Hand-over after the visit to the pool-equipment distributor.

They want a corded, four-wheel-drive robotic cleaner for private pools up to 12 × 6 m and 3 m deep. Their customers now brush the walls by hand, because simple cleaners do only the floor. This one must do floor, walls and waterline, in chlorinated water and full sun. They plan 20,000 a year.

Their poolside box and floating cable stay: 30 V DC, 150 W (5 A), three cores for plus, minus and data, 18 m long, 8 mm outside diameter.

What they ask for:
- It holds 5 litres of debris, keeps back dirt down to 60 microns and filters 16 m³ an hour. Dirt must not wash back out when it stops.
- It travels at least 12 m a minute.
- It weighs at most 10 kg dry and fits a storage bay of 550 × 460 × 330 mm.
- Owners drag it out full of water: 200 N on the carrying handle, upward or forward. Some haul it in by the cable, at 100 N. Taking out the collected dirt may put 50 N on whatever they hold.
- No gap that leads to the pump's moving parts may be wider than 8 mm, even while the dirt is being emptied.
- Emptying, and changing tyres and brushes, needs no tools.

The robot, without box and cable, should cost no more than 180 euros to make.

Our plant is a plastics moulder with hand assembly. Two limits: our moulds can have straight side slides but none on a slant, and the line has no automatic assembly.

# The design

**Getting up the wall**

The wall is the hard case. A sealed hull of about 370 × 310 × 180 mm would enclose some 20 litres and need about 20 kg to sink, against a limit of 10. So the hull floods, and only the electrical parts stay dry. With 0.8 litre of foam under the lid I estimate a wet weight of about 5.3 N, still to be weighed in a tank.

One propeller can draw water through the filter and also press the robot to the wall. Its pitch is 36 mm at 2,800 rpm, which is 1.68 m/s without slip. Through a duct of 82 mm less a 15 mm hub (51 cm²) that is 31 m³/h, so I expect about 22. The jet then leaves at 1.2 m/s and pushes with 6.1 kg/s × 1.2 = 7.3 N.

Climbing at 12 m/min adds about 2.7 N of drag to the weight, 8 N together. If the jet points straight up out of the back, all 7.3 N press on the wall, but the tyres must hold the whole 8 N by friction, a coefficient of 1.1. If it leans back, 30 degrees above the hull's axis, 6.3 N carry the robot upward and 3.7 N press it on. Friction has 1.7 N left to hold, a coefficient of 0.46. At the floor's 16.3 m/min drag would be 5 N and the coefficient 1.1, so it has to climb more slowly than it runs on the floor. I take the slant. Its price comes in reverse on the floor, where at full pump speed the tyres push against 6.3 N with 9.0 N on them, and need 0.70 before drag. So the controller halves the pump's speed in reverse. That leaves a quarter of the thrust, 1.6 N against 6.2 N on the tyres, or 0.26 before drag.

**Dirt above, motors below**

The dry motor block lies low, from the middle to the rear axle, and the filter canister above it, where it lifts out by hand. The suction mouth, 245 × 21 mm, is therefore ahead of the block and behind the brush. A flat duct rises from it to a soft flap, which falls shut on a ledge when the flow stops.

Mesh in the canister's floor alone would give 380 cm² and be covered by the first leaves. With the sides and roof it is 980 cm² open, so 16 m³/h passes at 4.5 cm/s. The frames are moulded over 60 micron polyester. As the mesh clogs, pressure bows the canister's long sides outward. Two skirts on its roof, 8 mm deep with 0.5 mm of play, hold them in, and a spigot holds them out.

**Four wheels from two motors**

Steering needs separate left and right drives. Four gearmotors would be simplest to place, but each needs its own shaft seals, bridge and wiring; the cost limit speaks against them. A belt between the wheels would catch grit. I use one gearmotor a side and open acetal gears that run wet: module 2, with 0.3 to 0.5 mm of backlash to let sand pass.

The drive gear has 28 teeth and meshes with two large gears of 46. Each turns a small gear of 18, which drives 88 teeth moulded inside a wheel. The ratio is 88/18 × 46/28 = 8.03. From 200 rpm the wheels turn at 24.9 rpm, and on 208 mm tyres that is 16.3 m/min.

At 0.9 N m and 85% efficiency a side gives 6.1 N m. Climbing against 5.3 N of weight and about 5 N of drag takes 10.3 × 0.104 / 2 = 0.5 N m a side. The brush, at an estimated 0.4 N m, adds 0.4 × 88/18 = 2 N m. The rest is for weed, steps and the waterline, where the hull loses buoyancy. At the motor's 1.35 N m peak, with one wheel taking it all, the small gear's teeth carry 1.35 × 46/28 / 0.018 = 123 N. Over an 8 mm face that is about 25 N/mm², against a yield strength of about 65 for acetal. Fatigue and wear, also of the wheel's ASA teeth, are to be tested.

Another small gear in each front wheel's ring drives a brush half at 122 rpm. Its blades sweep back toward the mouth at 0.68 m/s, 2.5 times the travel speed. They reach 0.45 mm below the treads as moulded, and bend on the floor.

**Keeping the block dry**

The case and its cover are glass-filled PBT, which takes up little water. They close on an EPDM seal with 16 screws. Each 16 mm stainless output shaft passes two greased lip seals, and an acetal bush outside them takes the gear's load.

The pump motor stands on the 30 degree slant, and our moulds have no slanting slides. So the holes in the case's nose are drilled in a jig, and the pump's two seals sit in a separate carrier, moulded straight. The ring on the ends of its guard fins is welded on, since the mould couldn't draw fins and ring in one piece. The duct is its own moulding for the same reason, screwed to the chassis' tail. Moulded pegs on the cover locate both case and chassis, which sets the distance between drive and large gears.

At a full filter I allow the pump 2.8 A and each gearmotor 1 A, 4.8 A in all. A comparator chops the pump when the total passes 4.9 A, so the wheels keep their torque.

**Skin, cable and materials**

At 20,000 a year nearly every plastic piece earns an injection mould. The chassis is glass-filled polypropylene; three slides form its sides with the bearing seats, and its outlet. Shell, lid and wheels are ASA, for the sun; the window is polycarbonate and the tyres are TPU.

The cable is bent to a radius of 24 mm inside an elbow moulded over it. The elbow's 28 mm flange sits behind the wall, so a pull goes into the hull and not into the plug. Clips and ties lead the cable along the right side, clear of gears and canister. The pressure sensor has a smaller plug, so the two can't be swapped. No cable crosses a moving joint.

**Building and opening it**

The block is completed and closed on the bench, then enters from below on its pegs with four screws. Only then are propeller, flow guide and screen pushed in from the tail. Gears, cable, canister and shell follow, then the brush rollers. The wheels snap in, each with its bush, and the brush mats are wrapped on last.

The owner presses the button at the nose, swings the lid to 105 degrees and lifts the canister out. A lever on each wheel's bush releases the wheel. The brush mats are slit, and their barbed tabs pull out of the rollers in place. To take the block out, the shop removes screen, guide and propeller, opens both plugs from above and undoes the four screws.

**Against the brief**

- Size: met, 484 × 412 × 295 mm over tyres, tail rollers and lid, in a bay of 550 × 460 × 330.
- Mass: 9.1 of 10 kg by estimate, too close to call met; the first robot has to be weighed.
- Speed: met on the floor, 16.3 m/min at rated motor speed; on the wall to be tested. At 12 m/min drag is still 5 × (12/16.3)² = 2.7 N, for which the tyres need (5.3 + 2.7 - 6.3)/3.7 = 0.46. The ring at the pump's inlet costs thrust too: 5% less flow takes a tenth of it, and they need (5.3 + 2.7 - 5.7)/3.3 = 0.70. With only 0.5 litre of foam the wet weight would be 8 N, and they would need (1.7 + 2.7)/3.7 = 1.2. Backing on the floor at 12 m/min takes (1.6 + 2.7)/6.2 = 0.69 with the pump at half speed. Down a wall the robot then sinks under 5.3 - 1.6 = 3.7 N, more than the drag. Only 0.9 N press it on there, and to hold it at 12 m/min the tyres would need (3.7 - 2.7)/0.9 = 1.1. So it may slide down faster than its wheels turn, or leave the wall. There the pump must run at √((5.3 - 2.7)/6.3) = 0.64 of its speed instead, so that thrust and drag carry the weight; the controller doesn't do so yet, and this is to be tested.
- Debris: not shown, with nothing in hand. The side section of 179 cm² times 24 cm gives 4.3 litres, and the roof adds 0.9. The flap needs about 0.1 to swing in, so 5 litres means packed full; the flow that is left by then is to be tested, and if it is too little the canister must grow.
- 60 microns: met by the cloth; neither the roof's joint on the canister nor the inlet duct's on the chassis has a gasket, and both are to be tested. Wash-back: the flap is to be tested.
- 16 m³/h: in doubt going forward and to be tested, missed in reverse. The hull has no gaskets, and I expect a quarter of the pump's water to come in by its seams. That leaves 22 × 3/4 = 16.5 m³/h, or 15.7 if the ring at the pump's inlet costs 5%. So the seams must be closed further, to let in under 23%. In reverse, at half pump speed, only about 8 m³/h pass the filter. So on the floor the control program backs at most 0.6 m at a time, 3 seconds at 12 m/min; the way down a 3 m wall takes 15. Whether the distributor can live with that has still to be asked; if not, pump and traction must change.
- Walls and waterline: to be tested, with reversing on slick tiles, and with the robot's trim, since all the foam lies toward the tail.
- Supply: not shown, 4.8 of 5 A by estimate and without the electronics, a thin margin. The comparator's 4.9 A leaves 2% for its tolerance, which has to be worked out.
- Cable: met if the box stands off the middle of a long side. From one corner the far one is 13.4 m away and 3 m down, 16.4 of 18 m, which leaves 1.6 m to the box, and a mains-fed box needs 3.5 m from the water. From the middle it is 8.5 + 3 + 3.5 = 15 m.
- 3 m depth: to be tested on the closed block. Inside the seal's line the cover carries 0.03 N/mm² × 183 × 237 mm = 1,300 N.
- Handle, 200 N: to be tested; lifted near its front edge it tips about its rear one, and its two screws take 200 × 27/15 = 360 N, or 180 N each. Cable, 100 N, and canister, 50 N: to be tested.
- Gaps: met at the outlet, 6.4 mm, and at the pump's inlet with the canister out. The fins there stand about 7 mm apart, and the ring on their ends leaves 6.6 mm to the duct's lip. Without it a 9 mm ball would slip past their ends and round that lip; it costs some flow. The lid has no switch, so fins and ring are the only guard there.
- Gears with the lid open: missed. A hand reaches them once the canister is out, so a switch in the shell, tripped as the lid opens, must stop all three motors. Its place, its seal against the water and its way into the block, whose two plugs have no free pole, have to be worked out. The switch is still missing from the model below, and holds up its release.
- No tools: met in the layout; the hand forces, and a finger's reach to the wheels' release levers behind the side walls, are to be tested.
- Chlorine and sun: not shown. The ABS lid button must become ASA and the 304 springs 316; the acetal gears are to be aged in chlorinated water, and chassis, window and tyres in the sun.
- Cost: not costed; before release it has to be, against the 180 euros. Two motors instead of four, one wheel for all corners, one small gear used six times, one spring used twice and mostly one size of screw serve it.

Two things remain for the first mouldings: the blades' length, since tyre stretch and bearing play change their 0.45 mm, and the 2.5 mm between front tyres and wheel guards, since the wheels tilt a little in their play.

design.py (build123d, millimetres) builds the pieces and their assembly, and ends with product, the parts list, where each made piece names the folder of its shop programs. Its other words: bodies: what moves as one, the first standing still; joins: how the copies of a body hold; joints: a tree, each at 0 in the pose drawn; stops: copies that meet at the end of a range; couples: gears, screws, belts and cables; rolls: how it runs on the floor; springs: their two ends; cables: drawn only; order: each copy with the way it comes from, and how far; show: about six seconds of the product at work; along: threaded on before the wire is fixed; limbs: a latch, tab or flap that bends as part of its piece; yearly: how many are made in a year; spec: the ratings, loads, sizes and flows of such a product; drives: what moves each axis; tools: tool points with their payload. Part 1 of 4:

FILE: design.py
"""Four-wheel-drive robotic pool cleaner. X runs from nose to tail; the left side is at -Y."""

import math
from functools import cache

from build123d import *


# ---- Mouldings
WALL = 3
TRIM = 1.6  # window, rear panel and inserts
REBATE = TRIM + 0.1
SEAM, LID_GAP = 0.6, 0.2  # between lid and shell: ahead of the lid, and under it
JOINT = 0.3  # between shell and chassis, which close the pump's chamber
DRAFT, FINE_DRAFT, SHUT_OFF = 1, 0.6, 3  # the last on edges where the mould's halves shut on each other
PILOT, CLEAR, BOSS = 3.3, 4.6, 8.4  # for thread-forming screws of 4.2
SMALL_PILOT, SMALL_CLEAR, SMALL_BOSS = 2.3, 3.3, 6.2  # for screws of 2.9

# ---- Running gear
AXLE_X, AXLE_Z = 137, 104
TYRE_Y, TYRE_W = 162, 44  # inner face, width
TYRE_BASE_R, TYRE_BORE_R, TYRE_LIP_R = 101, 96.5, 90.5
TYRE_R, TREADS, TYRE_RIBS, TREAD_CLOCK, TREAD_PAD, TREAD_BAR = 104, 18, 72, -5.5, 19, 2
RIM_R, TYRE_STRETCH = 93.6, 1.4
BEAD_R, BEAD_Z = 95.2, (5, 6.6, 8.5)  # round the rim, it keeps the tyre on: its square face, crest and ramp
WHEEL_W = 43.5
POCKET_AT, POCKET_MOUTH, POCKET_FLOOR, POCKET_DEPTH = 57, (28, 42), (21, 34), 10
DISH_R, DISH_DEPTH, CENTRE_R, WHEEL_WALL = 83.5, 4.5, 15, 2.6
WHEEL_CLOCK = {-1: 102, 1: 62}  # first pocket of the front and of the rear wheel, degrees
POST_D, POST_BORE, CAP_Y = 22, 16, 188
BRUSH_Z, BRUSH_CORE_R, BLADES = 52.9, 32, 26
BRUSH_PRESS = 0.45  # the soft blades reach so far past the unstretched treads, and bend on the floor as they scrub it
BRUSH_Y0, BRUSH_Y1, BRUSH_ROLLER_R = 9, 139, 30
BLADE_ROOT, BLADE_TIP = 2.2, 1.2
MAT_TABS, MAT_TAB_L, MAT_TAB_T, MAT_SLIT = (29, 60, 91, 122), 14, 2, 0.4

# ---- Gearing: module 2, 20 degrees
MODULE, BACKLASH, FACE = 2, 0.35, 8
RING_TEETH, SMALL_TEETH, LARGE_TEETH, DRIVE_TEETH = 88, 18, 46, 28
RING_CENTRES = MODULE * (RING_TEETH - SMALL_TEETH) / 2
DRIVE_CENTRES = MODULE * (LARGE_TEETH + DRIVE_TEETH) / 2
TRANSFER_X = AXLE_X - RING_CENTRES
DRIVE_Z = AXLE_Z - math.sqrt(DRIVE_CENTRES**2 - TRANSFER_X**2)
BRUSH_R = BRUSH_Z + BRUSH_PRESS
BRUSH_X = -AXLE_X - math.sqrt(RING_CENTRES**2 - (AXLE_Z - BRUSH_Z) ** 2)
SMALL_Y, LARGE_Y = 182, 140  # inner faces of the small and of the large and drive gears
JOURNAL_D, HEX_AF, PLAY = 18, 15, 0.3
BUSH_Y, SEAT_Y, AXLE_SEAT_Y, BUSH_FLANGE = 150, 179, 180, 2.5  # inner end of all bushes; faces of the gear and the wheel bosses
GEAR_BUSH_D, WHEEL_BUSH_D, CAP_D = 23, 27, 26
LEVER_R, LEVER_T, LEVER_W, LEVER_BARB, LEVER_Y = 22, 2.4, 10, 1.2, 155.5  # the wheel bush's release lever: its outer face, section, barb and catch
HUB_Y = LARGE_Y + 1.5  # floor of the hexagon sockets
THRUST_Y = 155.3  # rims that run on the chassis' inner face and keep gears and bushes in

# ---- Skin: control rings, each from the middle of one end round the right side to the middle of the other
HULL = (
    ((-243, 0, 70), (-241, 70, 70), (-231, 128, 70), (-196, 160, 70), (-140, 161, 70), (-50, 161, 70), (50, 161, 70), (140, 156, 70), (198, 140, 70), (207, 70, 70), (209, 0, 70)),
    ((-241, 0, 120), (-239, 70, 120), (-229, 127, 120), (-195, 159, 130), (-140, 159, 145), (-50, 159, 150), (50, 159, 150), (140, 154, 150), (197, 138, 150), (206, 70, 150), (208, 0, 150)),
    ((-239, 0, 160), (-238, 71, 161), (-228, 126, 161), (-195, 161, 180), (-142, 158, 205), (-50, 158, 220), (50, 156, 230), (140, 150, 235), (196, 136, 235), (204, 71, 235), (206, 0, 235)),
    ((-215, 0, 205), (-215, 69, 207), (-207, 120, 202), (-182, 152, 213), (-136, 157, 235), (-50, 157, 252), (50, 152, 268), (139, 143, 273), (192, 131, 273), (200, 69, 284), (202, 0, 286)),
    ((-181, 0, 236), (-180, 56, 235), (-174, 93, 232), (-156, 113, 238), (-120, 118, 249), (-50, 117, 268), (45, 110, 283), (120, 101, 283), (165, 91, 285), (176, 53, 291), (178, 0, 293)),
    ((-120, 0, 265), (-119, 30, 265), (-113, 50, 263), (-101, 62, 265), (-80, 68, 270), (-40, 69, 282), (10, 65, 291), (50, 55, 293), (80, 42, 297), (92, 22, 299), (95, 0, 298)),
    ((-50, 0, 290), (-49, 10, 290), (-46, 18, 290), (-42, 23, 290), (-35, 26, 290), (-25, 27, 290), (-15, 26, 290), (-7, 22, 290), (-1, 16, 290), (3, 8, 290), (4, 0, 290)),
)
HAUNCH = (  # the rear wheel arches and the tail
    ((-90, 0, 80), (-90, 80, 80), (-80, 140, 80), (-40, 160, 80), (10, 180, 80), (70, 185, 80), (135, 187, 80), (185, 180, 80), (210, 145, 80), (218, 70, 80), (220, 0, 80)),
    ((-88, 0, 110), (-88, 80, 110), (-78, 137, 110), (-39, 157, 113), (10, 178, 131), (70, 183, 160), (135, 185, 180), (184, 178, 175), (209, 144, 170), (217, 70, 170), (219, 0, 170)),
    ((-80, 0, 130), (-80, 78, 131), (-71, 134, 131), (-38, 156, 137), (9, 172, 172), (70, 181, 210), (135, 184, 227), (182, 176, 222), (207, 143, 220), (214, 70, 221), (216, 0, 222)),
    ((-60, 0, 150), (-61, 70, 151), (-53, 124, 152), (-33, 150, 159), (9, 163, 203), (69, 166, 233), (131, 165, 246), (174, 153, 246), (200, 129, 248), (210, 66, 248), (212, 0, 248)),
    ((-20, 0, 190), (-20, 55, 191), (-15, 100, 191), (-2, 123, 193), (25, 134, 222), (75, 133, 247), (127, 128, 258), (160, 118, 260), (182, 103, 260), (190, 55, 260), (192, 0, 260)),
    ((70, 0, 274), (71, 25, 274), (74, 45, 274), (82, 58, 274), (92, 64, 274), (105, 66, 274), (120, 65, 274), (135, 61, 274), (146, 50, 274), (152, 26, 274), (153, 0, 274)),
)
SCOOP = (  # the hollow that the dome stands in
    ((-100, 0, 185), (-99, 12, 185), (-95, 22, 185), (-86, 30, 185), (-72, 34, 185), (-55, 34, 185), (-38, 29, 185), (-25, 22, 185), (-16, 12, 185), (-13, 0, 185)),
    ((-137, 0, 208), (-138, 36, 210), (-137, 62, 206), (-122, 82, 203), (-89, 95, 212), (-45, 91, 225), (-11, 76, 240), (10, 55, 249), (23, 28, 252), (26, 0, 253)),
    ((-174, 0, 207), (-176, 54, 206), (-178, 96, 197), (-154, 120, 222), (-106, 136, 240), (-46, 128, 258), (5, 105, 271), (37, 77, 279), (55, 38, 284), (59, 0, 285)),
    ((-252, 0, 187), (-253, 71, 182), (-241, 126, 188), (-178, 160, 250), (-113, 175, 266), (-36, 164, 285), (29, 134, 296), (68, 100, 305), (90, 50, 310), (96, 0, 310)),
    ((-330, 0, 335), (-330, 95, 335), (-290, 180, 335), (-205, 225, 335), (-120, 232, 335), (-25, 212, 335), (50, 170, 335), (96, 120, 335), (120, 62, 335), (126, 0, 335)),
)
DOME = (  # rings round X, from the top to the bottom
    ((-171, 0, 182), (-171, 30, 182), (-171, 55, 181), (-171, 64, 174), (-171, 50, 166), (-171, 0, 166)),
    ((-169, 0, 205), (-167, 51, 205), (-164, 96, 200), (-164, 111, 181), (-163, 80, 158), (-163, 0, 158)),
    ((-155, 0, 236), (-154, 56, 236), (-154, 113, 230), (-150, 140, 197), (-148, 100, 156), (-148, 0, 156)),
    ((-123, 0, 266), (-123, 61, 262), (-122, 125, 249), (-119, 153, 207), (-118, 105, 160), (-118, 0, 160)),
    ((-60, 0, 282), (-60, 61, 276), (-61, 126, 259), (-61, 159, 217), (-60, 105, 170), (-60, 0, 170)),
    ((20, 0, 283), (20, 56, 278), (20, 117, 265), (20, 147, 228), (20, 100, 175), (20, 0, 175)),
    ((85, 0, 278), (85, 49, 275), (85, 96, 266), (85, 121, 238), (85, 85, 180), (85, 0, 180)),
)
LID_NOSE_Z, LID_TAIL_X = 200, 202.2
LID_SEAM = ((-130, 214), (-107, 222), (-41, 236), (31, 247), (111, 255), (171, 259), (230, 261))  # X, Z
LID_FRONT = ((-174, 0), (-171, 60), (-162, 100), (-158, 123), (-155, 139), (-148, 150), (-135, 162))  # X, Y
ARCH = ((-38, 103), (-20, 118), (9, 142), (33, 163), (58, 185), (90, 203), (128, 213), (168, 210), (195, 200))  # X, Z
SHELL_FOOT_Z, SHELL_STEP_Z, SKIRT_Z = 88, 135, 172
BRUSH_BAY = ((0, 148), (60, 148), (103, 148), (117, 143), (130, 130), (139, 113), (143, 96), (144, 80))  # Y, Z
RECESS_X, RECESS_Y, RECESS_BOW, RECESS_Z, RECESS_DRAFT = -170, 92, 6, 165, 2
HOLLOW, HOLLOW_Y = ((170, -0.5), (183, 4), (193, 7.8), (LID_NOSE_Z, 9.5), (216, 11)), 70  # for the fingers under the lid's nose: Z and depth; half its width
LIP_CREST = ((0, 217.5), (30, 214), (43, 209.6), (52, 205.2))  # Y, Z of the wall behind that hollow
HATCH = ((-155.5, 132), (-122, 139.5), (155, 120.5))  # opening for the canister
GUARD_R, GUARD_Y = 95, 159.5  # a wheel guard's radius; its face toward the wheel
WINDOW = ((-78, 0), (-76, 38), (-68, 73), (-53, 103), (-33, 112), (-14, 108), (9, 93), (31, 67), (45, 34), (50, 0))
PANEL_FRONT = ((57, 0), (54, 28), (43, 58), (26, 84))
PANEL_SIDE = ((33, 100), (62, 107), (95, 108), (133, 102), (166, 91), (180, 82.6))
PANEL_CORNER, PANEL_TAIL = ((181.5, 81.5), (185, 77.5), (186.3, 72.5)), 187
VENT_CENTRE, VENT_R, VENT_L, VENT_FROM, VENT_TO, VENT_SLOTS = -84, 148, 11, 3.3, 33.3, 12  # X of the banks' centre; degrees
BADGE = ((-137, 0), (-137.5, 16), (-140, 27), (-146, 30), (-153, 25), (-157, 13), (-158, 0))
BADGE_RIM = 1.6
RIM_FOOT_Z, RIM_CREST_Z, BADGE_FOOT_Z = 217.1, 226.4, 224.2  # on the steep nose their edges are blunted at these heights
TEARDROP = ((7, 207), (2, 209), (-12, 207), (-26, 205), (-40, 202), (-54, 199), (-62, 189), (-55, 176), (-42, 171), (-25, 177), (-4, 193))  # X, Z
EYE = ((119, 199), (131, 201), (142, 202), (147, 199), (148, 192), (147, 184), (141, 178), (129, 173), (118, 172), (112, 176), (113, 184), (115, 193))  # Y, Z of the sensor bezel and the blank cap
EYE_MOUTH = ((120, 190), (124, 193), (132, 194), (139, 194), (140, 188), (136, 183), (128, 179), (119, 178), (118, 183))
SENSOR_X, SENSOR_Y, SENSOR_Z, SENSOR_D, SENSOR_L = -196, 127, 186, 10, 24
SENSOR_RING, SENSOR_RING_AT = 7.5, 3.5  # an O-ring 7.5 x 1.5 on its nose, which holds it in the bezel
GRIP_X, GRIP_Y, GRIP_Z = -197, 103, 149
GRIP = ((0, -226, 173, -207), (24, -226, 174, -207), (48, -224, 177, -206), (68, -221, 183, -204), (83, -217, 191, -198), (94, -212, 202, -186), (104, -206, 218, -168))  # Y, crest X and Z, rear X
GRIP_SCREW, GRIP_LEDGE, GRIP_WALL, GRIP_RIBS = (-212, 94), 4, 2.8, (-217, -207)
ELBOW_Y, ELBOW_D, ELBOW_COLLAR, ELBOW_DIP, ELBOW_RISE, ELBOW_ROOT, ELBOW_MOUTH, ELBOW_R = 60, 21, 31, 15, 62, 20, 33, 16  # its two legs' angles and lengths, and the bend between them
ELBOW_NECK, ELBOW_FLANGE, CABLE_D, CABLE_R = 23, 28, 8, 24  # over the square neck's corners; the anchor behind the wall; the cable and its bend
ELBOW_X = RECESS_X + RECESS_BOW * (ELBOW_Y / RECESS_Y) ** 2 + WALL / 2  # middle of the wall that traps it
LUG_Y, LUG_Z, LUG_W, LUG_H = 94, 188, 17, 14
ROLLER_X, ROLLER_D, ROLLER_W, ROLLER_PIN = 234, 18, 7, 4

# ---- Lid fittings
HINGE_X, HINGE_Y, HINGE_Z, HINGE_PIN, KNUCKLE_R = 189, 55, 272, 3, 3.5  # inside the lid's tail
LEAF_W, LEAF_TOP, LEAF_SCREW, LEAF_RIB_X, LEAF_STOP = 20, 4, (156, 14.5), (172, 185), (2.5, -11.4)  # the screws' X and reach to each side; the stop's edge, from the pin
TONGUE_X, TONGUE_W, TONGUE_L, TONGUE_Z, BARB_Z = 164, 12, 8.4, 259, 244.5
COVE, COVE_Z = ((18.4, 0), (18.1, 30), (17, 60), (15.9, 80), (15, 90), (14, 100), (12.5, 112)), 258.7  # radius about the hinges and Y; the level of its brim
LID_OPEN = 105
HOLD_DOWN = (-100, 62)  # posts over the canister's snout
FLOAT_X, FLOAT_Y, FLOAT_Z = (78, 144), 116, 232  # it ends 5 mm above the canister's roof
LATCH_X, LATCH_Z, LATCH_W, LATCH_HUB, LATCH_PIN, LATCH_TURN = -122, 249, 4, 12, 3, 6
KEEPER_Z, KEEPER_T, KEEPER_SCREW = LATCH_Z - LATCH_PIN / 2 - 0.1, 2.5, (LATCH_X, 14)
SPRING_X, SPRING_Z, SPRING_D, SPRING_WIRE, SPRING_FITTED, SPRING_FREE, NUB = -102, 251, 8, 0.9, 11, 14.5, 3
TANG_X, TANG_Z0, TANG_Z1, CATCH_X, CATCH_Z = -146, 229.5, 235, -150, 194
PAD_SCREW, PAD_Z, PAD_T = (-142, 9), 229.4, 2.4  # the button is screwed to a pad on the latch

# ---- Chassis
FLOOR_Z, MOUTH_Z = 39, 14
MOUTH_X, MOUTH_L, MOUTH_W = -99, 21, 245
SIDE_Y, TAIL_X, HAUNCH_X = 159.3, 202, -22
CREASE_Z, CREASE_STEP, CREASE_RISE, SKIRT_LEAN = 51, 1, 8.5, 12  # along each side; the last two in degrees
DRAIN_Y, DRAIN_D = 140, 4
TOWERS = ((-141, 142, 126, 199), (176, 102, 42, 243))  # X, Y, foot and top of the pillars that the shell is screwed to
BLOCK_SCREWS = ((-44, 142), (152, 140))
FRONT_WALL = ((-119, MOUTH_Z), (-121, 122), (-190, 160))  # X, Z behind and over the brush
SEPARATOR_X, SEPARATOR_Y, SEPARATOR_Z, SEPARATOR_W, SEPARATOR_FOOT, STUB_D = -135, 12, 126, 10, 3.5, 12
CLIP_X, CLIP_Y, CLIP_Z, CLIP_OUT, CLIP_T = -143, 92, 168, 12, 1.2
LEAD_D, LEAD_CLIPS_Y, LEAD_CLIP_Z, LEAD_CLIP_OUT = 4, (-84, 32), 179, 10  # the sensor's lead
CABLE_Y, TIES_X = 147, (-70, 15)  # beside the canister the lead is tied onto the stiff cable
SIDE_CLIP_X, SIDE_CLIP_Z, SIDE_CLIP_DIP, SIDE_BOSS_L = 47, 184, 10, 9  # the screw of the cable's second clip, on the right wall; the clip dips aft, so that slack bows away from the gears
LIP_X, LIP_W, LIP_TABS, LIP_TAB_W, LIP_Z = -83, 270, (-110, -40, 40, 110), 12, 3
RIBS_X = (-105, -38, 38, 100)

# ---- Motor block and pump
CASE_X0, CASE_X1, CASE_Y, CASE_Z, TUNNEL_Z, FLANGE, FLANGE_T = -34, 146, 117, 82, 97, 12.5, 4
CASE_SCREW_OUT = 8  # from the wall
GASKET_OUT, GASKET_W, GASKET_H, GROOVE_W, GROOVE_DEPTH = 1.6, 2, 2.5, 3, 2
MOTOR_Y, MOTOR_D, MOTOR_GEAR_L, MOTOR_CAN_L, MOTOR_SHAFT, MOTOR_FLAT, MOTOR_OUT, MOTOR_PCD, MOTOR_BOSS, MOTOR_CLEAR = 104, 36, 33, 57, 8, 7, 20, 28, 22, 3.3
BRACKET_T, BRACKET_Z, BRACKET_SCREW, BRACKET_W, BRACKET_FOOT = 1.2, 92.4, (23.5, 90), 38, (58, 82, 98)  # the foot's width, and its Y from and to
SHAFT_D, SHAFT_Y, SHOULDER_Y, SHAFT_END_Y, SET_SCREW_Y, DRIVE_HUB_Y = 16, 107, 136.3, 142.5, 111, 145
GEAR_SEAT_D, GEAR_SEAT_FLAT = 12, 10
SHAFT_BORE, SHAFT_DRILL, SHAFT_TAP, SHAFT_TAP_DRILL = MOTOR_Y + MOTOR_OUT - SHAFT_Y, 18, 8.5, 10.5  # depths; the gearmotor's shaft stops on the socket's floor
SHAFT_BORE_D, SHAFT_DRILL_D, SHAFT_EDGE, SHAFT_LEAD = 8.03, 6, 0.4, (0.8, 1.6)
DRIVE_SEAL_D, SEAL_D, SEAL_W, SEAL_Y = 30, 22, 7, 115.5  # DIN 3760 lip seals, two to a shaft, with waterproof grease between them
SHAFT_BUSH_L, BUSH_LUG = 6.2, 2.5
PEG_X, PEG_D, CASE_PEG_Y, CHASSIS_PEG_Y = 48, 5, 124.6, 141  # on the cover, they set the drive gears' centres
COVER_RIBS_X, SADDLE_X = (-10, 20, 100, 131), 66
PROP_X, PROP_Y = (50, 84), 36.6  # walls that prop the cover against the water's pressure
PUMP_X, PUMP_Z, PUMP_TILT = 122, 116, 30  # middle of the motor's face
PUMP_D, PUMP_L, PUMP_PCD, PUMP_BOSS, PUMP_SHAFT, PUMP_OUT, PUMP_BOLT = 63, 95, 50, 5, 8, 41, 5
HUMP_R, NOSE_T, CARRIER_T, GUARD_FINS = 37, 3.5, 3.5, 24
RING_SEAT_D, RING_SEAT = 8.7, 1.15  # for an O-ring 5 x 1.5 under each bolt's flange
DUCT_AT, DUCT_D, GUIDE_AT, GUIDE_L, GUIDE_D, VANES = 22, 82, 47, 13, 84.6, 5  # along the pump's axis
DUCT_SCREWS, DUCT_FLANGE_X = ((121, 50), (202, 50)), 196  # Z, Y
OUTLET_Z = PUMP_Z + (TAIL_X - WALL / 2 - PUMP_X) * math.tan(math.radians(PUMP_TILT))
PROPELLER_D, PROPELLER_AT, PROPELLER_HUB, PROPELLER_PITCH, PROPELLER_BLADES = 79, 24, 15, 36, 3
GUIDE_BARB_X = (-18, -8)
BLADE_STATIONS = (4, 11, 18, 25, 33, 41)  # radii of the blade's sections
SUPPLY, SENSING = PLUGS = (112, 80, 16, 17, 12), (66, 80, 12, 14, 8)  # X, Y, spigot, screws from the middle, socket's thread; neither plug fits the other's place
PLUG_Z, SOCKET_NUT_Z, PIPE_D, KEY_FLAT = 90, 73, 8, 0.8  # the light pipe's M8 x 0.75; the flat that clocks it and the sockets
BOARD_X, BOARD_Y, BOARD_Z, BOARD_L, BOARD_W, BOARD_T, BOARD_INSET = 87, -75, 70, 100, 70, 1.6, 4.5
HEADERS = {"supply": (26, -27, 3, 3.96, 0), "sensor": (6, -28, 3, 2.5, 0), "pump": (-42, -17, 2, 3.96, 90), "right": (-43, 2, 2, 2.5, 90), "left": (-43, 18, 2, 2.5, 90)}  # on the board: X, Y, pins, pitch, angle
LAMP = (29.5, 24)  # on the board
REST_X = (82, 98)

# ---- Canister
CAN_WALL, MESH, MESH_LAP = 2, 0.3, 4  # the frames are moulded over the mesh's edges
CAN_X0, CAN_X1, CAN_Z0, CAN_Z, CAN_FLANGE, CAN_FLANGE_T = -116, 134, MOUTH_Z + WALL, 205, 3, 2.5
CAN_Y0, CAN_Y1 = 128.3, 110  # half widths at the mouth's level
SNOUT_X, SNOUT_Y, BAFFLE_X, BAFFLE_Z = -112, 124.5, -86, 150  # the inlet duct; its top is the flap's seat
CAN_BOTTOM = ((BAFFLE_X - 1.4, BAFFLE_Z - CAN_WALL), (BAFFLE_X - 0.25, 46), (-66, 50), (-50, 101), (150, 186))
CAN_WINDOWS = (((-78, 60), (-78, 160), (-104, 160), (-104, 196), (14, 196), (14, 137), (-56, 107), (-71, 60)), ((20, 139.5), (20, 196), (124, 196), (124, 184)))  # X, Z
FLOOR_WINDOWS = (-45, 126, (3, 56), 61)  # X from and to, Y of the inner ones, Y where the outer ones begin
FLAP_W, FLAP_TIP, FLAP_T, FLAP_OPEN = 251.2, (-29, -0.3), 1.6, 65  # the tip is drawn into its seat, on which it presses
FLAP = ((0.7, -9), (2.4, -9), (2.4, FLAP_T), (-1.5, FLAP_T), (-2.3, 0.9), (-5, 0.9), (-5.8, FLAP_T), (FLAP_TIP[0], FLAP_TIP[1] + FLAP_T), FLAP_TIP, (-0.6, 0), (0.6, 0))  # X, Z
ROOF_HINGE_X, ROOF_HINGE_Y, ROOF_OPEN, CAN_LIFT = 144.5, 93, 105, 420
ROOF_WALL, SPIGOT, SPIGOT_GAP, BULKHEAD_X, BULKHEAD_Z, PEG_Y = 2.5, 6, 1, -66, 208, 30
ROOF_SKIRT, ROOF_SKIRT_GAP, ROOF_SKIRT_LEAD, ROOF_SKIRT_X = 8, 0.5, 6, -110  # outside the rim's long sides: depth, play, lead-in in degrees and front end
CATCH_PIN_X, CATCH_PIN_Z, CATCH_HUB, CATCH_EAR_R, CATCH_TURN, HOOK, HOOK_W = -120.5, 229, 14.5, 4, 8, 2.6, 12  # the roof's catch: its pivot, and how far its hook goes under the rim
CATCH_SPRING_X, CATCH_SPRING_Z = -98, 222

# ---- Canister's roof and handle
ROOF_Z, ROOF_R = 227, 540
ROOF_FRONT, ROOF_REAR, ROOF_RIB_Y, ROOF_RIB_W = -59.5, 124, 58.5, 7  # X of the mesh's ends; the two side ribs
SPINE = ((ROOF_FRONT, 13), (-40, 5.5))  # X, Y of the middle rib, which flares toward the front
HANDLE = ((-17, 0), (-17.5, 20), (-19, 39), (-22, 53), (-27, 61.5), (-35, 66), (-47, 68.5), (-70, 69.5))  # X, Y
HAND_HOLE = ((-38, 0), (-38.5, 18), (-40, 31), (-43.5, 39.5), (-50, 43.5), (ROOF_FRONT, 45.5))
HANDLE_Z, HANDLE_RISE, HANDLE_ARCH, HANDLE_T, HANDLE_EDGE, HANDLE_WALL = 264, 20, 160, 9.5, 4, 2.2  # top of the grip, its slope and its radius across; depth, edge radius and wall
HOOD_X, HOOD_Y, HOOD_Z, HOOD_RISE = -108, 20.5, 245.5, 7  # the tongue round the button: its front, half width, height at the loop and slope
FOOT_Z, FOOT_RIBS, FOOT_RIB_Z, HANDLE_SCREW = 228.5, (28, 39, 51), 234, (-84, 45)  # the two lugs that the handle is screwed down by
BUTTON_X, BUTTON_D, BUTTON_Z, BUTTON_TAPER = -78, 21, 250, 7


def slope(degrees):
    return math.tan(math.radians(degrees))


def polar(r, degrees):
    return r * math.cos(math.radians(degrees)), r * math.sin(math.radians(degrees))


def flipped(points, k=1):
    """The points backwards, with their k-th coordinate mirrored."""
    return [tuple(-v if i == k else v for i, v in enumerate(p)) for p in reversed(points)]


def whole(half):
    """A closed outline from its half at +Y."""
    return [*half, *(p for p in flipped(half) if p[1])]


def sides(points):
    """A polygon as straight runs."""
    return [[p] for p in points]


def oblong(x0, x1, y0, y1):
    return sides([(x0, y0), (x1, y0), (x1, y1), (x0, y1)])


def oval(x, a, b, n=2.5):
    """A full ellipse about (x, 0), as one closed run."""
    power = lambda v: math.copysign(abs(v) ** (2 / n), v)
    return [[(x + a * power(c), b * power(s)) for c, s in (polar(1, 22.5 * k) for k in range(16))]]


def outline(runs, z=0, grow=0, r=0, at=Plane.XY):
    """A closed wire at height z of a plane: each run is a spline, and lines join the runs. It is grown outward, and its corners are rounded by r."""
    flat = [Vector(p) for run in runs for p in run]
    turn = math.copysign(1, sum(a.cross(b).Z for a, b in zip(flat, flat[1:] + flat[:1])))
    out = [(b - a).normalized().cross(Vector(0, 0, turn)) for a, b in zip(flat[-1:] + flat[:-1], flat)]
    grown = iter(p + (a + b) * (grow / (1 + a.dot(b))) + Vector(0, 0, z) for p, a, b in zip(flat, out, out[1:] + out[:1]))
    moved = [[next(grown) for _ in run] for run in runs]
    steps = lambda run: [sum(math.dist(a, b) for a, b in zip(run[:k], run[1:])) for k in range(len(run))]
    if len(runs) == 1 and not r:
        points, way = moved[0], (moved[0][1] - moved[0][0]).normalized() + (moved[0][0] - moved[0][-1]).normalized()
        return at * Wire([Edge.make_spline([*points, points[0]], [way.normalized()] * 2, parameters=steps([*runs[0], runs[0][0]]), scale=False)])
    edges = []
    for run, points, following in zip(runs, moved, moved[1:] + moved[:1]):
        if len(run) > 1:
            edges.append(Edge.make_spline(points, parameters=steps(run)))
        edges.append(Edge.make_line(points[-1], following[0]))
    wire = Wire(edges)
    return at * (Face(wire).fillet_2d(r, wire.vertices()).outer_wire() if r else wire)


def prism(runs, z0, z1, draft=0, grow=0, r=0, at=Plane.XY, true_at=None):
    """An outline drawn from z0 to z1, widening by the draft toward z1; it has its own size at true_at, or else at z0."""
    if not draft:
        return Solid.extrude(Face(outline(runs, z0, grow, r, at)), at.z_dir * (z1 - z0))
    widen = lambda z: slope(draft) * (z - (z0 if true_at is None else true_at)) * math.copysign(1, z1 - z0)
    return Solid.make_loft([outline(runs, z, grow + widen(z), r, at) for z in (z0, z1)], ruled=True)


def across(runs, y0, y1, **how):
    """A side profile (X, Z) drawn from y0 to y1."""
    return prism(runs, -y0, -y1, at=Plane.XZ, **how)


def block(x0, x1, y0, y1, z0, z1):
    return prism(oblong(x0, x1, y0, y1), z0, z1)


def turned(profile, at=Plane.XY):
    """A profile (radius, height) turned about a plane's normal."""
    return at * Solid.revolve(Face(Wire.make_polygon([(r, 0, z) for r, z in profile])), 360, Axis.Z)


def post(d, z0, z1, draft=0, x=0, y=0, at=Plane.XY):
    """A round post or hole, d across at z0, widening by the draft toward z1."""
    return at * (Pos(x, y) * turned([(0, z0), (d / 2, z0), (d / 2 + slope(draft) * abs(z1 - z0), z1), (0, z1)]))


def side(s, x=0, z=0):
    """The plane of an axle at x and z, facing out of the right (1) or left (-1) side."""
    return Plane((x, 0, z), (1, 0, 0), (0, s, 0))


def pump_plane(s=0):
    """Square to the pump's axis, s from the motor's face; its X points down and back."""
    (c, h) = polar(1, PUMP_TILT)
    return Plane((PUMP_X + s * c, 0, PUMP_Z + s * h), (h, 0, -c), (c, 0, h))


def eased(body, r, chosen):
    """The body with those edges rounded whose middle is chosen."""
    return body.solid().fillet(r, [edge for edge in body.edges() if chosen(edge @ 0.5)])


def pairs(spots):
    """Each (x, y, ...) on the left and on the right."""
    return [(x, s * y, *rest) for x, y, *rest in spots for s in (-1, 1)]


def blend(points, t):
    """The place at t (0 to 1) on the clamped cubic B-spline of these control points."""
    spans = len(points) - 3
    knots = [0, 0, 0, *range(spans + 1), spans, spans, spans]
    t *= spans
    k = max(0, min(int(t), spans - 1))
    near = list(points[k:k + 4])
    for level in (1, 2, 3):
        for j in range(3, level - 1, -1):
            f = (t - knots[j + k]) / (knots[j + k + 4 - level] - knots[j + k])
            near[j] = near[j - 1] * (1 - f) + near[j] * f
    return near[3]


@cache
def sculpted(net, inset=0, along=2):
    """The smooth body of a net of control rings, with its surface moved inward by inset. Its ends are flat, square to the axis `along`."""
    rings = [[Vector(p) for p in (*flipped(ring[1:2]), *ring, *flipped(ring[-2:-1]))] for ring in net]
    spans = len(net[0]) - 1

    def on_ring(ring, u):
        k = max(0, min(int(u), spans - 1))
        f = u - k
        return sum((p * w for p, w in zip(ring[k:], ((1 - f) ** 3, 3 * f**3 - 6 * f * f + 4, -3 * f**3 + 3 * f * f + 3 * f + 1, f**3))), Vector()) / 6

    @cache
    def column(u):
        return [on_ring(ring, u) for ring in rings]

    def spot(u, v):
        here = blend(column(u), v)
        round_way = blend(column(u + 1e-3), v) - here
        return here - (blend(column(u), v + 1e-3) - here).cross(round_way).normalized() * inset

    grid = [[list(spot(k / 3, row / 24)) for k in range(3 * spans + 1)] for row in range(25)]
    for points in grid:
        points[0][1] = points[-1][1] = 0
    levels = net[0][0][along] + inset, net[-1][0][along] - inset
    for points, level in zip((grid[0], grid[-1]), levels):
        for p in points:
            p[along] = level
    right = Face.make_surface_from_array_of_points([[tuple(p) for p in points] for points in grid], tol=0.04, min_deg=3, max_deg=3)
    halves = [right, right.mirror(Plane.XZ)]
    at_level = lambda edge, level: all(abs(tuple(edge @ t)[along] - level) < 0.01 for t in (0, 0.5, 1))
    ends = [Face(Wire([e for half in halves for e in half.edges() if at_level(e, level)])) for level in levels]
    return Solid(Shell([*halves, *ends]))


def gear_outline(teeth, tip=1, root=1.25, thin=BACKLASH / 2, grow=0, z=0):
    """Involute teeth, the first on +X. Tip and root in modules; each tooth is thinned by `thin`."""
    pitch, pressure = MODULE * teeth / 2, math.radians(20)
    base, involute = pitch * math.cos(pressure), lambda a: math.tan(a) - a
    half = lambda r: math.degrees((math.pi * MODULE / 2 - thin + 2 * grow) / (2 * pitch) + involute(pressure) - involute(math.acos(min(base / r, 1))))
    low, high = pitch - root * MODULE + grow, pitch + tip * MODULE + grow
    start, edges = max(low, base), []
    for k in range(teeth):
        spot = lambda r, way, step=0: (*polar(r, (k + step) * 360 / teeth + way * half(r)), z)
        rising, falling = ([spot(r, way) for r in (start, (start + high) / 2, high)[::-way]] for way in (-1, 1))
        edges += [Edge.make_line(spot(low, -1), rising[0])] * (start > low) if start > low else []
        edges += [Edge.make_three_point_arc(*rising), Edge.make_line(rising[-1], falling[0]), Edge.make_three_point_arc(*falling)]
        edges += [Edge.make_line(falling[-1], spot(low, 1))] if start > low else []
        edges.append(Edge.make_line(spot(low, 1), spot(low, -1, 1)))
    return Wire(edges)


# ---------------------------------------------------------------- Lid


def lid_space(gap=0, drop=0):
    """What belongs to the lid: all behind its front edge and above its seam."""
    front = [*flipped(LID_FRONT[1:]), *LID_FRONT]
    plan = prism([front, [(260, front[-1][1])], [(260, front[0][1])]], LID_NOSE_Z - 10, 320, 4, gap, true_at=225)
    seam = [[(-200, LID_NOSE_Z)], [(-153, LID_NOSE_Z)], [(-149, LID_SEAM[0][1] + 1)], list(LID_SEAM), [(LID_SEAM[-1][0], 330)], [(-200, 330)]]
    return plan & across(seam, -200, 200).moved(Pos(0, 0, -drop))


def recess(grow=0, back=0):
    """The hand hole in the nose."""
    rear = [(RECESS_X + back + RECESS_BOW * (y / RECESS_Y) ** 2, y) for y in (0, 30, 60, 74)]
    half = [*rear, (RECESS_X + back + 3, RECESS_Y - 8), (RECESS_X + back - 3, RECESS_Y - 2), (RECESS_X - 14, RECESS_Y)]
    return prism([[*flipped(half[1:]), *half], [(-270, RECESS_Y)], [(-270, -RECESS_Y)]], 120, 260, RECESS_DRAFT, grow, true_at=RECESS_Z)


@cache
def deck(inset=0):
    return sculpted(HULL, inset) - sculpted(SCOOP, -inset)


@cache
def lid_body(inset=0):
    return (deck(inset) - recess(0, 9 + inset / 2)) + sculpted(DOME, inset, 0)


def panel_outline():
    front = [*flipped(PANEL_FRONT[1:]), *PANEL_FRONT]
    x, y = PANEL_CORNER[-1]
    return [front, list(PANEL_SIDE), list(PANEL_CORNER), [(x + 0.1, y - 2), (PANEL_TAIL, 0), (x + 0.1, 2 - y)], flipped(PANEL_CORNER), flipped(PANEL_SIDE)]


def vent_bank(s, grow=0):
    """The outline of one bank of slots."""
    arc = lambda r: [(VENT_CENTRE + x, s * y) for x, y in (polar(r, VENT_FROM - 1.4 + (VENT_TO - VENT_FROM + 2.8) * k / 4) for k in range(5))]
    return [arc(VENT_R - VENT_L / 2 - grow), arc(VENT_R + VENT_L / 2 + grow)[::-1]]


def lid_openings():
    """The holes under the window, the vent banks and the button."""
    return [prism([whole(WINDOW)], 235, 310, DRAFT, -3, true_at=270), *(prism(vent_bank(s), 262, 310, DRAFT, 1.8, true_at=285) for s in (-1, 1)),
            prism([whole(BADGE)], 205, 270, DRAFT, BADGE_RIM + 0.12, true_at=240)]


def latch_stop_z():
    """How high the nub on the latch's tail rises."""
    x, z = SPRING_X + 2 - LATCH_X, SPRING_Z + NUB - LATCH_Z
    return LATCH_Z + math.hypot(x, z) * math.sin(math.atan2(z, x) + math.radians(LATCH_TURN))


def leaf_screws():
    return pairs([(LEAF_SCREW[0], HINGE_Y + s * LEAF_SCREW[1]) for s in (-1, 1)])


def lid_fittings():
    """Bosses and ribs for the hinge leaves, bosses for the latch's keeper, the latch's bearings, the spring's seat, and posts that hold the canister down against the suction."""
    with BuildPart() as fittings:
        for x, y in leaf_screws():
            add(post(BOSS, HINGE_Z, 300, FINE_DRAFT, x, y))
        for y in (e * HINGE_Y + s * (LEAF_W + TONGUE_W) / 4 for e in (-1, 1) for s in (-1, 1)):
            add(prism(oblong(*LEAF_RIB_X, y - 0.8, y + 0.8), HINGE_Z + LEAF_TOP, 300, FINE_DRAFT))
        for x, y in pairs([KEEPER_SCREW]):
            add(post(SMALL_BOSS, KEEPER_Z, 280, FINE_DRAFT, x, y))
        for x, y in pairs([HOLD_DOWN]):
            add([prism(oblong(x - a, x + a, y - b, y + b), ROOF_Z - 10, 280, FINE_DRAFT) - roof(-0.05) for a, b in ((5, 0.7), (0.7, 5))])
        for s in (-1, 1):
            y = s * (LATCH_HUB / 2 + 1.7)
            add(prism(oblong(LATCH_X - 4.5, LATCH_X + 4.5, y - 1.3, y + 1.3), KEEPER_Z, 280, FINE_DRAFT))
        add(across(sides([(LATCH_X + x, z) for x, z in ((-1.7, KEEPER_Z - 1), (1.7, KEEPER_Z - 1), (1.6, LATCH_Z + 1.6), (-1.6, LATCH_Z + 1.6))]), -10.5, 10.5), mode=Mode.SUBTRACT)
        for a, b in ((1, 0), (0, 1)):
            for half, z in ((4.5, SPRING_Z + SPRING_FITTED), (2.7, latch_stop_z())):
                add(prism(oblong(SPRING_X - (half if a else 0.7), SPRING_X + (half if a else 0.7), -(half if b else 0.7), half if b else 0.7), z, 280 if half > 3 else SPRING_Z + SPRING_FITTED, FINE_DRAFT))
    return fittings.part


@cache
def make_lid():
    with BuildPart() as lid:
        add(lid_body() & lid_space())
        pilots = [post(PILOT - 0.3, 290, HINGE_Z - 1, FINE_DRAFT, x, y) & deck(WALL + 0.4) for x, y in leaf_screws()] + [post(SMALL_PILOT, KEEPER_Z - 1, 256, 0, x, y) for x, y in pairs([KEEPER_SCREW])]
        add(lid_body(WALL) - lid_fittings(), mode=Mode.SUBTRACT)
        add(pilots, mode=Mode.SUBTRACT)
        add(prism([whole(WINDOW)], 235, 310, DRAFT, 1.2, true_at=270) - sculpted(DOME, REBATE, 0), mode=Mode.SUBTRACT)  # rebate for the window
        add(prism(panel_outline(), 260, 310, DRAFT, 0.2, true_at=285) - deck(REBATE), mode=Mode.SUBTRACT)  # rebate for the rear panel
        add(lid_openings(), mode=Mode.SUBTRACT)
        add(block(LID_TAIL_X, 220, -40, 40, 250, 280), mode=Mode.SUBTRACT)  # a flat for the gate
    return lid.part


@cache
def make_window():
    with BuildPart() as window:
        add(sculpted(DOME, 0, 0) & prism([whole(WINDOW)], 235, 310, DRAFT, 1, true_at=270))
        add(sculpted(DOME, TRIM, 0), mode=Mode.SUBTRACT)
        with Locations((3, 0, 280)):
            Cylinder(1.5, 20, mode=Mode.SUBTRACT)  # lets the air out
        add(block(WINDOW[-1][0] + 0.6, 60, -30, 30, 260, 300), mode=Mode.SUBTRACT)  # a flat for the gate
    return window.part


def vent_slots():
    step = (VENT_TO - VENT_FROM) / (VENT_SLOTS - 1)
    width = VENT_R * math.radians(step) - 1.2
    slot = prism(oblong(VENT_R - VENT_L / 2 + 0.5, VENT_R + VENT_L / 2 - 0.5, -width / 2, width / 2), 262, 305, DRAFT, true_at=288)
    return [Pos(VENT_CENTRE, 0) * Rot(0, 0, s * (VENT_FROM + k * step)) * slot for k in range(VENT_SLOTS) for s in (-1, 1)]


def vent_pockets():
    """Thin vanes in a sunk bank with round corners. The slots end on a floor, or the pump would draw through them; a hole in every fourth lets the air out."""
    slots = vent_slots()
    banks = Part([prism(vent_bank(s), 262, 310, DRAFT, -0.55, 2, true_at=288) for s in (-1, 1)])
    bleeds = [post(3, 262, 305, 0, slot.center().X, slot.center().Y) for slot in (*slots[2::8], *slots[3::8])]
    return [*(banks & sculpted(SCOOP, -0.6)).solids(), *(Part(slots) & banks & sculpted(SCOOP, -4.6)).solids(), *bleeds]


@cache
def make_rear_panel():
    with BuildPart() as panel:
        add(deck() & prism(panel_outline(), 260, 310, DRAFT, true_at=285))
        banks = [prism(vent_bank(s), 262, 310, DRAFT, 1.3, true_at=285) & sculpted(SCOOP, -6) for s in (-1, 1)]  # the louvres' depth
        add(deck(TRIM).cut(*banks), mode=Mode.SUBTRACT)
        add(vent_pockets(), mode=Mode.SUBTRACT)
        add(block(PANEL_TAIL - 0.4, 200, -80, 80, 270, 300), mode=Mode.SUBTRACT)  # a flat for the gate
    return panel.part


def badge_bow(z, rise, far):
    """All between a level and a bow from side to side that follows the button's front edge."""
    half = [(0, z), (13, z + 1.6), (23, z + 6), (27, z + rise)]
    return forward([[*flipped(half[1:], 0), *half], [(27, far)], [(-27, far)]], 1, -165, -148)


@cache
def make_button_rim():
    with BuildPart() as rim:
        add(sculpted(DOME, -1.2, 0) & prism([whole(BADGE)], 205, 270, DRAFT, BADGE_RIM, true_at=240))
        add(sculpted(DOME, WALL, 0), mode=Mode.SUBTRACT)
        add(prism([whole(BADGE)], 205, 270, DRAFT, true_at=240), mode=Mode.SUBTRACT)
        add([badge_bow(RIM_FOOT_Z, 8.6, 200), badge_bow(RIM_CREST_Z, 11, 260)], mode=Mode.SUBTRACT)
        add(block(BADGE[0][0] + 1.4, -130, -30, 30, 230, 270), mode=Mode.SUBTRACT)  # a flat for the gate
    return rim.part


@cache
def make_lid_button():
    tang = oblong(TANG_X - 2, TANG_X + 2, -LATCH_W / 2, LATCH_W / 2)
    bosses = [prism(tang, TANG_Z0, 250, DRAFT, 1.6), *(post(SMALL_BOSS, PAD_Z, 250, FINE_DRAFT, x, y) for x, y in pairs([PAD_SCREW]))]
    with BuildPart() as button:
        add(sculpted(DOME, -0.8, 0) & prism([whole(BADGE)], 205, 270, DRAFT, -0.6, true_at=240))
        add(sculpted(DOME, TRIM, 0).cut(*bosses), mode=Mode.SUBTRACT)
        add(badge_bow(BADGE_FOOT_Z, 8.6, 200), mode=Mode.SUBTRACT)
        add(prism(tang, TANG_Z1 + 1, TANG_Z0 - 1, FINE_DRAFT, 0.04), mode=Mode.SUBTRACT)  # socket for the latch
        add([post(SMALL_PILOT - 0.15, PAD_Z + 11, PAD_Z - 1, FINE_DRAFT, x, y) for x, y in pairs([PAD_SCREW])], mode=Mode.SUBTRACT)
    return button.part


@cache
def make_latch():
    """A lever about its pin: the tail under the spring, the tang and the pad under the button, and the hook."""
    profile = [(-96, KEEPER_Z), (-96, SPRING_Z), (SPRING_X + 2, SPRING_Z), (SPRING_X + 2, SPRING_Z + NUB), (SPRING_X - 2, SPRING_Z + NUB), (SPRING_X - 2, SPRING_Z), (-106.6, SPRING_Z), (-107.6, 254),
               (-122, 253.5), (-125.5, 251.5), (-138, 233), (-140.5, TANG_Z0),
               (TANG_X + 2, TANG_Z0), (TANG_X + 2, TANG_Z1), (TANG_X - 2, TANG_Z1), (TANG_X - 2, TANG_Z0), (CATCH_X - 0.5, TANG_Z0), (CATCH_X, CATCH_Z), (CATCH_X - 4.3, CATCH_Z + 2.4), (CATCH_X - 4.7, CATCH_Z + 1.6),
               (CATCH_X + 2, CATCH_Z - 10), (CATCH_X + 5, CATCH_Z - 10), (CATCH_X + 7, CATCH_Z + 10), (-140.5, 221), (-136, 224), (-119, 243.5), (-111, KEEPER_Z)]
    with BuildPart() as latch:
        with BuildSketch(Plane.XZ):
            Polygon(*[(x - LATCH_X, z - LATCH_Z) for x, z in profile], align=None)
        extrude(amount=LATCH_W / 2, both=True)
        with BuildSketch(Plane.XZ):
            Circle(3.8)
        extrude(amount=LATCH_HUB / 2, both=True, taper=DRAFT)
        add([post(LATCH_PIN + 0.2, 0, s * LATCH_HUB / 2, FINE_DRAFT, at=Plane.XZ) for s in (-1, 1)], mode=Mode.SUBTRACT)
        (x, y), top = PAD_SCREW, PAD_Z - LATCH_Z
        for s in (-1, 1):
            add(across(oblong(x - LATCH_X - 4.2, x - LATCH_X + 4.2, top - PAD_T, top), 0, s * (y + 3.5), draft=-FINE_DRAFT, true_at=-s * y))
            with BuildSketch(Plane.XY.offset(top + 1)):
                with Locations((x - LATCH_X, s * (y + 4))):
                    SlotCenterToCenter(8, SMALL_CLEAR, rotation=90)
            extrude(amount=-PAD_T - 2, mode=Mode.SUBTRACT)
    return latch.part


@cache
def make_latch_keeper():
    """Screwed on beside the latch's pin, which it shuts in; the latch's tail rests on it."""
    y = KEEPER_SCREW[1]
    with BuildPart() as keeper:
        with BuildSketch():
            with Locations((10, 0)):
                RectangleRounded(32, 2 * y + 10, 3)
            Rectangle(24, LATCH_HUB + 0.6, mode=Mode.SUBTRACT)
            with Locations((0, -y), (0, y)):
                Circle(SMALL_CLEAR / 2, mode=Mode.SUBTRACT)
        extrude(amount=-KEEPER_T)
    return keeper.part


@cache
def make_latch_spring():
    with BuildPart() as spring:
        with BuildSketch():
            Circle(SPRING_D / 2)
            Circle(SPRING_D / 2 - SPRING_WIRE, mode=Mode.SUBTRACT)
        extrude(amount=SPRING_FITTED)
    return spring.part


def leaf_edge():
    """The lower edge of the hinge leaf, about its pin: the plate's, the cheeks' and the stop's."""
    x = LEAF_SCREW[0] - HINGE_X
    return [(x - 5.5, -WALL), (x + 5.5, -WALL), LEAF_STOP, (LEAF_STOP[0] + 5.2, LEAF_STOP[1])]

@cache
def make_hinge_leaf():
    """About its pin: a plate for two screws, and two cheeks under the lid's ribs. The bar between their ends stops the open lid under the tongue's arm."""
    front, rear, stop, heel = edge = leaf_edge()
    shoulder, reach = (heel[0] - 1.4, heel[1] + 5.6), LEAF_SCREW[1] + 4.5
    cheek = across(sides([*edge, shoulder, (KNUCKLE_R, 1.5), (1, LEAF_TOP), (front[0] + LEAF_TOP, LEAF_TOP), (front[0], 0)]), -LEAF_W, LEAF_W)
    with BuildPart() as leaf:
        add(block(front[0], rear[0], -reach, reach, -WALL, 0))
        add([cheek & prism(oblong(-50, 20, s * (TONGUE_W / 2 + 0.2), s * LEAF_W / 2), stop[1], LEAF_TOP, -FINE_DRAFT) for s in (-1, 1)])
        add(across(sides([stop, heel, shoulder, (stop[0] + 0.06, shoulder[1])]), -TONGUE_W / 2 - 1, TONGUE_W / 2 + 1))
        Cylinder((HINGE_PIN + PLAY) / 2, LEAF_W, rotation=(90, 0, 0), mode=Mode.SUBTRACT)
        with Locations(*[(LEAF_SCREW[0] - HINGE_X, s * LEAF_SCREW[1]) for s in (-1, 1)]):
            Hole(CLEAR / 2)
    return leaf.part


@cache
def make_hinge_tongue():
    """About its pin: a swan neck, under which the lid's tail swings. Two prongs snap down into a slot of the shell; their barbs slope, and let go if the open lid is forced back."""
    x, foot, barb, half = TONGUE_X - HINGE_X, TONGUE_Z - HINGE_Z, BARB_Z - HINGE_Z, TONGUE_L / 2
    prong = [(1.5, foot), (1.5, barb - 4), (half - 0.6, barb - 4), (half + 0.6, barb - 1), (half + 0.6, barb - 0.25), (half, barb), (half, foot)]
    prongs = [(x + s * a, z) for s in (-1, 1) for a, z in prong[::s]]
    opened = lambda z: tuple(Vector(LEAF_STOP[0], z).rotate(Axis.Z, -LID_OPEN))[:2]  # where the leaf's stop arrives
    profile = [(x - 7.5, foot), *prongs, (x + 12.7, foot), (x + 9, foot + 4.2), (x + 9, -2), (x + 10, 0), opened(LEAF_STOP[1] - 1.5), opened(0), (1.5, 2.9), (-4, 7.5), (x + 8, 8.5), (x + 1, 2.5),
               (x - 1, foot + 6), (x - 4, foot + 3.5), (x - 7.5, foot + 3)]
    pocket = [(x + 2, foot + 4), (x + 6.2, foot + 4), (x + 6.2, -1), (x + 8.5, 2.8), (x + 12, 3.6), (-6, 1.8), (-6, 4.8), (x + 9, 5.7), (x + 3.6, 1)]
    with BuildPart() as tongue:
        for s in (-1, 1):
            add(across(sides(profile), 0, s * TONGUE_W / 2, draft=-FINE_DRAFT))
            add(post(2 * KNUCKLE_R - 0.2, 0, TONGUE_W / 2, -FINE_DRAFT, at=side(s)))
        add([across(sides(pocket), s * 1.4, s * TONGUE_W, draft=DRAFT, r=0.8) for s in (-1, 1)], mode=Mode.SUBTRACT)
        Cylinder(HINGE_PIN / 2, TONGUE_W, rotation=(90, 0, 0), mode=Mode.SUBTRACT)
    return tongue.part


def make_float():
    """Bonded under the lid, it brings the centre of buoyancy above the centre of mass, so that the robot sinks onto its wheels."""
    (x0, x1), y = FLOAT_X, FLOAT_Y
    with BuildPart() as foam:
        add(prism(sides(whole([(x0, y), (x1, y - 6)])), FLOAT_Z, 300, -DRAFT, r=8))
        add(deck(WALL + 0.1), mode=Mode.INTERSECT)
    return foam.part


# ---------------------------------------------------------------- Upper shell and its trim


def forward(runs, s, x0, x1, **how):
    """A front view (Y, Z) on the right (1) or left (-1), drawn from x0 to x1."""
    return prism([[(s * y, z) for y, z in run] for run in runs], x0, x1, at=Plane.YZ, **how)


def eye(s, grow=0):
    return forward([EYE], s, -176, -232, draft=DRAFT, grow=grow, true_at=-206)


def teardrop(s, grow=0):
    return across([TEARDROP], s * 148, s * 170, draft=DRAFT, grow=grow, true_at=-s * 158)


def sensor_hole():
    return forward([EYE_MOUTH], -1, -186, -232, draft=DRAFT, grow=2.3, true_at=-206)


def hollow_plan(z, depth):
    """The finger hollow at one height, from above."""
    wall = lambda y: RECESS_X + RECESS_BOW * (y / RECESS_Y) ** 2 + slope(RECESS_DRAFT) * (z - RECESS_Z)
    back = [(wall(y) + depth - dict(HOLLOW)[LID_NOSE_Z] * (y / HOLLOW_Y) ** 2, y) for y in (-78, -39, 0, 39, 78)]
    return [back, [(-190, 78)], [(-190, -78)]]


def hollow_lip():
    """The hollow's wall goes on up to the inside of the lid, so that the pump draws no water there."""
    plan = lambda inset: hollow_plan(LID_NOSE_Z, dict(HOLLOW)[LID_NOSE_Z] + inset)
    wall = prism(plan(WALL - 0.3), LID_NOSE_Z - 1, 224, -FINE_DRAFT) - prism(plan(0.1), LID_NOSE_Z - 2, 225, FINE_DRAFT, 0.01)
    crest = [*flipped(LIP_CREST[1:], 0), *LIP_CREST]
    return wall & sculpted(DOME, WALL + SEAM, 0) & forward([crest, [(crest[-1][0], 190)], [(crest[0][0], 190)]], 1, -170, -150)


@cache
def shell_body(inset=0):
    hollow = Solid.make_loft([outline(hollow_plan(z, depth + inset), z) for z, depth in HOLLOW])
    return (deck(inset) + sculpted(HAUNCH, inset)) - recess(inset) - hollow


def shell_edge(gap=0):
    """The side view of the shell's lower edge, as far as the rear arch."""
    return sides([(-290, SHELL_FOOT_Z - gap), (-205, SHELL_FOOT_Z - gap), (-188, SHELL_STEP_Z - gap), (-62, SHELL_STEP_Z - gap)])


def wheel_guard(s):
    """The dished rim that closes the gap between the nose and a front wheel, with a sunk tab above its seam."""
    dished = lambda sunk: turned([(GUARD_R, 157.5 + sunk), (GUARD_R, GUARD_Y), (GUARD_R - 5, GUARD_Y), (GUARD_R - 42, 138.5), (GUARD_R - 40, 135.5 + sunk)], side(s, -AXLE_X, AXLE_Z))
    tab = forward(oblong(149.5, 155, SHELL_FOOT_Z + 3, SHELL_FOOT_Z + 16), s, -270, -AXLE_X) - dished(0.5)
    return (dished(0) & block(-270, -95, -200, 200, SHELL_FOOT_Z - 5, 250)) - tab


def tail_lug(s):
    """A box that ends in a fork for a tail roller."""
    at = Plane((0, s * LUG_Y, LUG_Z), (0, 1, 0), (1, 0, 0))
    with BuildPart() as lug:
        add(prism(oblong(-LUG_W / 2, LUG_W / 2, -LUG_H / 2, LUG_H / 2), ROLLER_X + 4.5, 203, DRAFT, -0.4, 1.5, at))
        add(prism(oblong(-LUG_W / 2, LUG_W / 2, -LUG_H / 2, LUG_H / 2), 217, 208, 25, -0.2, 1.7, at))  # blended into the tail
        add(prism(oblong(-5, 5, -4.2, 4.2), 213, 240, DRAFT, at=at), mode=Mode.SUBTRACT)
        add(prism(oblong(-5.3, 5.3, -12, 12), ROLLER_X - ROLLER_D / 2 - 1, 240, DRAFT, at=at), mode=Mode.SUBTRACT)
    return lug.part


def tongue_slot(s):
    return prism(oblong(TONGUE_X - TONGUE_L / 2, TONGUE_X + TONGUE_L / 2, s * HINGE_Y - TONGUE_W / 2, s * HINGE_Y + TONGUE_W / 2), BARB_Z, TONGUE_Z + 1, FINE_DRAFT, 0.05)


def cove(grow=0):
    """The trough in the shell's flange, into which the lid's tail swings as it opens."""
    points = [(r + grow, 0, y) for r, y in (*flipped(COVE[1:]), *COVE)]
    end = COVE[-1][1]
    profile = Wire([Edge.make_spline(points), *Wire.make_polygon([points[-1], (0, 0, end), (0, 0, -end), points[0]], close=False).edges()])
    trough = side(1, HINGE_X, HINGE_Z) * Solid.revolve(Face(profile), 180, Axis.Z)
    return [trough, across(sides([(150, COVE_Z + 6), (TONGUE_X + 4, COVE_Z - grow), (240, COVE_Z - grow), (240, 300), (150, 300)]), -170, 170)]


def shell_fittings():
    """What stands inside the shell: bosses for the chassis' screws, collars for the hinges and the walls beside the grip."""
    bosses = [post(BOSS, top, 270, FINE_DRAFT, x, y) for x, y, _, top in pairs(TOWERS)]
    collars = [prism(oblong(TONGUE_X - TONGUE_L / 2 - 2.3, TONGUE_X + TONGUE_L / 2 + 2.3, s * HINGE_Y - TONGUE_W / 2 - 2.3, s * HINGE_Y + TONGUE_W / 2 + 2.3), BARB_Z, 270, DRAFT) for s in (-1, 1)]
    return bosses + collars + [prism(oblong(-270, GRIP_X + GRIP_WALL, -GRIP_Y - GRIP_WALL, GRIP_Y + GRIP_WALL), GRIP_Z - GRIP_LEDGE, 230, FINE_DRAFT, true_at=GRIP_Z) - recess(1)]


def grip_bracket(s):
    """The ledge that the grip is screwed to. It runs under both walls beside the grip, and two ribs tie it to the skin."""
    foot, x, y = GRIP_Z - GRIP_LEDGE, GRIP_X + GRIP_WALL - 0.1, GRIP_Y + GRIP_WALL - 0.1
    ledge = prism(sides([(-224, s * 88), (GRIP_X - 1, s * 88), (x, s * 92), (x, s * y), (-224, s * y)]), foot, GRIP_Z, r=1)
    ribs = [prism(oblong(at - 0.7, at + 0.7, s * (y - 1), s * (y + 5)), foot, 215, FINE_DRAFT) & deck(WALL / 2) for at in GRIP_RIBS]
    return [ledge, *ribs]


def on_elbow():
    """The middle of the wall that traps the elbow; X goes square through it."""
    return Pos(ELBOW_X, ELBOW_Y, RECESS_Z) * Rot(0, 0, -math.degrees(math.atan(2 * RECESS_BOW * ELBOW_Y / RECESS_Y**2)))


def elbow_neck(half, grow=0):
    """Square and on its corner, so that the elbow finds its seat and can't turn."""
    return prism(sides([polar(ELBOW_NECK / 2, 90 * k) for k in range(4)]), -half, half, 0, grow, 3 + grow, Plane.YZ)


def elbow_seat():
    """Half in the shell and half in the chassis; it squeezes the elbow's neck."""
    return on_elbow() * elbow_neck(6, -0.3)


def shell_hem():
    """What trims the shell from below: the wheel arches, the brush bay, the foot of the hand hole, the jet's way and the elbow's seat."""
    return [across([*shell_edge(), list(ARCH), *sides([(198, SKIRT_Z), (290, SKIRT_Z), (290, 0), (-290, 0)])], -240, 240),
            prism([[*flipped(BRUSH_BAY[1:], 0), *BRUSH_BAY], [(0, 60)]], -290, -186, at=Plane.YZ),
            across(sides([(-187, BRUSH_BAY[0][1]), (-186, BRUSH_BAY[0][1]), (-183, 100), (-187, 100)]), -100, 100),
            prism(sides(whole([(-190, 85), (RECESS_X + 3.5, 85), (RECESS_X + 3.5, 101), (-150, 101)])), RECESS_Z, 100, SHUT_OFF),
            forward([[(-55, SKIRT_Z - 5), (-44, 200), (-26, 216), (0, 221), (26, 216), (44, 200), (55, SKIRT_Z - 5)], [(0, 150)]], 1, 195, 290),
            elbow_seat()]


def grip_place(foot=140):
    return prism(oblong(-290, GRIP_X + 0.05, -GRIP_Y - 0.05, GRIP_Y + 0.05), foot, 230, FINE_DRAFT, true_at=GRIP_Z)
